**Kick-off: crucible with lid for the trace-analysis laboratory**

Our customers in semiconductor analysis ash, ignite and digest samples, then weigh what is left. Their present ware either softens in the furnace or adds metals to the residue. They need a laboratory crucible with a lid. We expect to sell 3,000 sets a year.

**What it must do**
- Hold at least 45 ml to the brim.
- Work continuously at 1,000 °C, and go straight from the furnace into room air.
- Bear hot hydrochloric, nitric and sulfuric acid. Hydrofluoric acid work uses other ware.
- Contain no more than 50 ppm of metals in any surface near the sample.
- Weigh no more than 40 g with its lid, to suit the customers' balance routine.
- Keep falling dust out, yet never hold pressure: gas must escape below 2 mbar.

**What it must fit**
- Furnace tray places 50 mm square, with 80 mm of height.
- A flat shelf or balance pan. Empty and covered, it must not tip at 10° of tilt.
- A burner triangle with an inscribed opening of 35 mm.
- The customers' lid hook, bent from 3 mm wire, and ordinary crucible tongs.

**Handling**
- The lid must come free within 10 mm of lift, because the hook works under a low furnace roof.
- While the lid is held for cleaning, its handle must bear a 10 N sideways push at the top.
- Everything must rinse clean, with no corners that trap residue.

**Cost**
The works cost should stay below €15 a set. Processes and suppliers are open.

# The design

**What the furnace and the balance ask for**

The mechanical loads are small: the lid's own weight, and 10 N on its handle. Heat, purity and tare mass decide most of the design. The tray place and the 45 ml then set its proportions.

**1. A material that survives the furnace and stays out of the result**

Borosilicate softens well below 1,000 °C. Porcelain bears the heat, but its glaze can give metals to the sample. Platinum is clean, but a cup of this size in 0.2 mm sheet takes about 30 g of metal, far beyond €15.

I choose clear fused quartz for both pieces. It works continuously at 1,100 °C, bears the three acids, and is sold with 20 ppm of metals at most. It expands by only 0.55 millionths per kelvin. If a surface lost 980 K at once, the stress would be 72,000 MPa × 0.55e-6 × 980 / 0.83 = 47 MPa. The design strength is 48 MPa, and cooling in air is much gentler than that.

**2. 45 ml inside a 50 mm tray place**

- A slim 30 mm cup with 1.5 mm walls has a 27 mm bore. It needs 79 mm of inside height for 45 ml, so with its floor it already passes 80 mm, before any lid.
- A 45 mm cup needs a lid of about 50 mm to pass over it. That fills the tray place and leaves nothing for tube that varies by 1.5%.
- A 40 mm cup, 60 mm high, takes a 45 mm lid and leaves room both ways.

The cup holds 21.3 ml in its straight part and 25.8 ml in its taper. The rounded corners take less than 0.1 ml, so that is 47.1 ml. With tube 1.5% under size, about 45.6 ml remain. If its wall is also 0.15 mm too thick, another 0.9 ml goes and the cup misses the 45 ml. Such tube is parted off longer: each millimetre adds about 1 ml, and the tray has height to spare.

**3. One cup for a shelf and a triangle**

A straight cup would stand on top of a 35 mm triangle with nothing to centre it. A round bottom would centre itself, but could not stand on a shelf. I therefore taper the lower 40 mm by 12° a side and end it in a flat floor.

The taper meets a 35 mm opening about 28 mm above the base. Full and covered, the set has its centre of mass about 37 mm up, only 9 mm higher. A short taper, 17.5 mm at 19°, would be held just 10 mm up, about 24 mm below its centre of mass, and a knock could tip out hot acid.

An R30 blend carries it into the straight wall, and the heel has R3 outside and R1.5 inside. This leaves 18.1 mm of flat base.

The cup weighs 21.6 g with its centre of mass 31 mm up; the lid weighs 8.0 g, at 60 mm. Together their centre is 39 mm up, so the set tips at atan(9.1 / 39), about 13°.

**4. Wall thickness set by the brim and the balance**

Walls, floor and crown are 1.5 mm, and the set weighs 30 g. With 2 mm walls and the same outside sizes the cup would hold only 44.1 ml and miss the 45 ml. The set would weigh about 38.5 g, with little to spare for heavy tube.

**5. A lid that covers but cannot seal**

A flat disc slides off and leaves the rim open to dust. A plug inside the mouth dips into the spatter and can stick there. A ground joint seals, which is what the brief forbids, and costs a grinding operation.

I use a cap whose skirt passes outside the cup. The inside of its R4 shoulder, R2.5, rests on the cup's rounded rim on a circle of 39.4 mm and centres the lid. Nothing is ground, so gas leaks out all round. If a puff comes faster than the leak, the lid lifts at 0.079 N / 1,220 mm² = 0.6 mbar.

The skirt overlaps the cup by 6.2 mm, which keeps dust out. The lift sets its length: a hand-pinched ring can land about 1 mm off centre, and the lid then hangs about 6° out of level. Its low side drops by about 2.2 mm, so the lid comes free at about 6.2 + 2.2 = 8.4 mm. A skirt 2 mm longer would need about 10.3 mm and miss the 10 mm limit.

**6. Play for tube that is never quite round**

The lid's bore is 42.0 mm at the lip and 41.9 mm where the shoulder begins, over a 40 mm cup. A small lid on a large cup loses 1.3 mm of that play if both tubes are 1.5% out. About 0.6 mm remains for uneven walls. The skirt leans in by only 1°; at 3° only 0.3 mm would remain.

Both pieces are quartz and grow together, by about 0.02 mm across, so heat does not close the gap.

**7. A handle made from the lid's own glass**

A knob suits tongs but not the wire hook. A loop of quartz rod suits both, but needs a second piece of stock and a weld. I draw the handle out of the lid itself. Closing the tube leaves a solid stem in the middle, 5.5 mm in diameter and 6 mm high. It is pinched flat and pierced into an upright ring.

The ring is 9.2 mm across and 2.5 mm thick, with a 4.5 mm hole that gives the 3 mm hook 1.5 mm of play. Its edges are rounded to R1.

At 10 N sideways, the worst section is 1.3 mm below the hole's centre, where two sides share the load: 10 N × 5.9 mm / (2 × 1.87 mm³) = 16 MPa, a third of the design strength. The neck is 7.8 mm wide at its narrowest and flares into the crown at R2, because a notch there would start a crack. The crown rises by 0.9 mm under the foot. At the edge of that rise, with the whole moment taken in bending, the same push gives 10 N × 11.2 mm / (π × 8.5 mm × 1.5² mm² / 6) = 11 MPa.

**Making 3,000 sets without moulds**

Quartz is too stiff when hot for ordinary glass moulds and presses, and 3,000 sets would not carry special tooling. Both pieces are worked from drawn tube in an oxy-hydrogen flame.

- **Cup:** 40 × 1.5 mm tube on a glass lathe. Close the end, shape the taper and floor with graphite paddles, part off and fire-polish the rim. The upper wall keeps the tube's size, and the wall stays even throughout. Fill the first cup from each batch of tube to the brim; if it holds less than 45 ml, part off the rest longer.
- **Lid:** 45 × 1.5 mm tube on the same lathe. Close and flatten the end, leaving the stem. Stop the spindle, pinch the stem between graphite jaws and pierce it with a graphite pin. Part off and fire-polish the lip.
- **Both:** flame off the silica haze, etch briefly, rinse, dry, anneal at about 1,150 °C and cool slowly.
- **Bought in:** quartz tube only. There are no fasteners or gaskets.

**Putting the set together**

1. Inspect both pieces under polarised light for strain, and check for chips and rocking.
2. Stand the cup on its base.
3. Lower the lid over it. It must drop on and turn freely; if it does not, try another lid.
4. Wrap the pieces and pack them in foam.

**Check against the brief**

| Target | Verdict |
|---|---|
| 45 ml to the brim | Met at nominal size: 47.1 ml; the first cup from each batch of tube is to be filled and checked |
| 1,000 °C continuous | Met: quartz is rated at 1,100 °C |
| Furnace to room air | Met for the plain walls by the 47 MPa bound; the ring's foot is to be tested |
| Three hot acids | Met by the material |
| 50 ppm of metals | Met: 20 ppm at most, by tube grade |
| 40 g | Met: 30 g |
| Dust kept out | Met by the 6.2 mm overlap |
| Vents below 2 mbar | Met at nominal size: 0.6 mbar; extreme tube sizes to be tested |
| 50 mm place, 80 mm height | Met: 45 mm and 72.3 mm |
| No tipping at 10° | Met: about 13° |
| 35 mm triangle | Seats on the taper, 28 mm up; steadiness to be tested |
| 3 mm hook and tongs | Met for the lid: 4.5 mm hole, upright ring 2.5 mm thick; the tongs' grip on the 40 mm cup is to be tried |
| Free within 10 mm | Met: 6.2 mm with a centred ring, about 8.4 mm with the ring 1 mm off centre |
| 10 N on the handle | Met: 16 MPa against 48 MPa |
| Rinses clean | Met: inside corners are rounded |
| €15 | Not costed; stock tube, the unground seat and the weld-free ring serve it, but tube and flame work must be priced for 3,000 sets a year before release |

**Trade-offs, and what must be tried before release**

- In the triangle the centre of mass still lies above the support, by about 9 mm full and 11 mm empty, so the cup relies on friction to stay upright. A filled cup could tip and spill hot acid, so it must be tried in the triangle full and covered. At 12° the taper may also bind as the triangle cools; the trial must show that the cup lifts out freely. If it tips or binds, the taper's length or angle has to change.
- The seat normally slopes 59° from the vertical, too open to wedge. With the smallest lid on the largest cup this falls to 32°, which is why every pair is tried for free fit.
- Alkali and fingerprints make hot quartz crystallise, cloud and finally crack. The ware needs gloves or clean tongs, and a clouded piece is replaced.

design.py (build123d, millimetres) builds the pieces and their assembly, and ends with product, the parts list, where each made piece names the folder of its shop programs. Its other words: bodies: what moves as one, the first standing still; joints: a tree, each at 0 in the pose drawn; loose: taken away before the rest moves; stops: copies that meet at the end of a range; order: each copy with the way it comes from, and how far; show: about six seconds of the product at work; yearly: how many are made in a year; spec: the ratings, loads, sizes and flows of such a product.

FILE: design.py
from math import cos, radians, sqrt, tan

from build123d import *


WALL = 1.5  # of both tubes; floor and crown are as thick
RIM_R = 0.6  # fire-polished edges

# Cup
CUP_D = 40
CUP_H = 60
TAPER_H = 40  # a 35 mm triangle holds the cup 28 above its base
TAPER_ANGLE = 12
KNEE_R = 30  # blend from the taper into the tube
HEEL_R = 3

# Lid, measured from its lip
LID_D = 45
LID_H = 8  # short enough to come free within 10 when the lid hangs askew
SKIRT_ANGLE = 1  # at 3 the smallest lid would keep only 0.3 of play on the largest cup
SHOULDER_R = 4
RISE_D = 17  # gather of glass in the middle of the crown
RISE_TOP_D = 8
RISE_H = 0.9
RISE_R = 12

# Eye of the lid: a solid stem on the gather, pinched flat and pierced in the flame
EYE_D = 9.2
HOLE_D = 4.5
EYE_Z = LID_H + 5.9
NECK_ANGLE = 17  # each side leans in toward the foot
EYE_T = 2.5  # between the jaws
EDGE_R = 1  # fire-polished
FOOT_R = 2  # flare into the gather; the same in front and behind
STEM_D, STEM_H = 5.5, 6  # over the gather, before pinching: as much glass as the eye

# Outside corners of the half sections: r, z, radius
HEEL = (CUP_D / 2 - TAPER_H * tan(radians(TAPER_ANGLE)), 0, HEEL_R)
KNEE = (CUP_D / 2, TAPER_H, KNEE_R)
SHOULDER = (LID_D / 2 - LID_H * tan(radians(SKIRT_ANGLE)), LID_H, SHOULDER_R)
SHOULDER_TAN = tan(radians(90 - SKIRT_ANGLE) / 2)  # set-back of a round from that corner, per mm of radius

# Half sections from the axis to the rim, corner by corner: r, z, radius
CUP_OUTSIDE = [(0, 0, 0), HEEL, KNEE, (CUP_D / 2, CUP_H, RIM_R)]
CUP_INSIDE = [
    (0, WALL, 0),
    (HEEL[0] - WALL * tan(radians(90 - TAPER_ANGLE) / 2), WALL, HEEL_R - WALL),
    (CUP_D / 2 - WALL, TAPER_H + WALL * tan(radians(TAPER_ANGLE) / 2), KNEE_R - WALL),
    (CUP_D / 2 - WALL, CUP_H, RIM_R),
]
LID_OUTSIDE = [(0, LID_H + RISE_H, 0), (RISE_TOP_D / 2, LID_H + RISE_H, RISE_R), (RISE_D / 2, LID_H, RISE_R), SHOULDER, (LID_D / 2, 0, RIM_R)]
LID_INSIDE = [
    (0, LID_H - WALL, 0),
    (SHOULDER[0] - WALL * SHOULDER_TAN, LID_H - WALL, SHOULDER_R - WALL),
    (LID_D / 2 - WALL / cos(radians(SKIRT_ANGLE)), 0, RIM_R),
]

# The inside of the lid's shoulder rests on the cup's rim and centres it.
# Gas lifts the lid at 0.6 mbar; it also leaks through the unground seat, which is drawn true
SEAT_OFFSET = CUP_D / 2 - RIM_R - (SHOULDER[0] - SHOULDER_R * SHOULDER_TAN)
SEAT_DROP = sqrt((SHOULDER_R - WALL - RIM_R) ** 2 - SEAT_OFFSET**2)
LID_Z = CUP_H - RIM_R - SEAT_DROP - (LID_H - SHOULDER_R)
LIFT = 25  # by hand; the skirt is free after 6, or 8.4 if the lid hangs askew


def half_section(outside, inside):
    """The wall between two rows of rounded corners."""
    corners = outside + inside[::-1]
    with BuildSketch() as section:
        Polygon(*[(r, z) for r, z, _ in corners], align=None)
        for r, z, radius in corners:
            if radius:
                fillet(section.vertices().sort_by_distance((r, z, 0))[0], radius)
    return section.sketch


def make_cup():
    with BuildPart() as cup:
        revolve(Plane.XZ * half_section(CUP_OUTSIDE, CUP_INSIDE), Axis.Z)
    return cup.part


def make_lid():
    with BuildPart() as lid:
        # Eye and neck
        with BuildSketch(Plane.XZ):
            with BuildLine():
                bow = CenterArc((0, EYE_Z), EYE_D / 2, -NECK_ANGLE, 180 + 2 * NECK_ANGLE)
                side = ((bow @ 0).Y - LID_H) / cos(radians(NECK_ANGLE))
                right = PolarLine(bow @ 0, side, -90 - NECK_ANGLE)
                left = PolarLine(bow @ 1, side, -90 + NECK_ANGLE)
                Line(left @ 1, right @ 1)
            make_face()
            with Locations((0, EYE_Z)):
                Circle(HOLE_D / 2, mode=Mode.SUBTRACT)
        extrude(amount=EYE_T / 2, both=True)
        fillet(lid.edges().filter_by(Plane.XZ) - lid.edges().group_by(Axis.Z)[0], EDGE_R)
        # Crown, shoulder and skirt
        revolve(Plane.XZ * half_section(LID_OUTSIDE, LID_INSIDE), Axis.Z)
        # Foot
        fillet(lid.edges(Select.NEW), FOOT_R)
    return lid.part


if __name__ == "__main__":
    assembly = Compound(children=[
        Location((0, 0, 0)) * make_cup(),  # Cup-1
        Location((0, 0, LID_Z)) * make_lid(),  # Lid-1
    ])

MATERIAL = "quartz glass"

product = {
    "name": "Quartz crucible with lid",
    "yearly": 3000,
    "pieces": {
        "Cup": {"folder": "cup", "material": MATERIAL, "finish": "clear"},
        "Lid": {"folder": "lid", "material": MATERIAL, "finish": "clear"},
    },
    "bodies": {"cup": ["Cup-1"], "lid": ["Lid-1"]},
    "joints": [
        # The lid turns freely and comes right off; its range ends clear of the cup
        {"name": "lift", "type": "turn-slide", "on": "cup", "moves": "lid",
         "at": [0, 0, CUP_H], "axis": [0, 0, 1], "range": [0, LIFT], "loose": True},
    ],
    "stops": [{"joint": "lift.slide", "at": 0, "between": ["Lid-1", "Cup-1"]}],
    "order": [
        {"put": ["Cup-1"]},
        {"put": ["Lid-1"], "from": [0, 0, 1], "travel": LIFT},
    ],
    "show": [
        {"move": {"lift.slide": LIFT}, "seconds": 2},
        {"move": {"lift.turn": 180}, "seconds": 2},
        {"move": {"lift.slide": 0}, "seconds": 2},
    ],
    "spec": {
        "size": [LID_D, LID_D, round(LID_Z + EYE_Z + EYE_D / 2, 1)],
        "grams": 30,
        # The base stands on a furnace shelf; no standard governs it or the loose lid's seat.
        "mates": [["Cup-1", "flat base", [0, 0, 0], [0, 0, -1]]],
        "wetted": ["Cup-1", "Lid-1"],
        "meets": ["air", "HCl", "HNO3", "H2SO4"],
        "range_c": [20, 1100],
    },
}
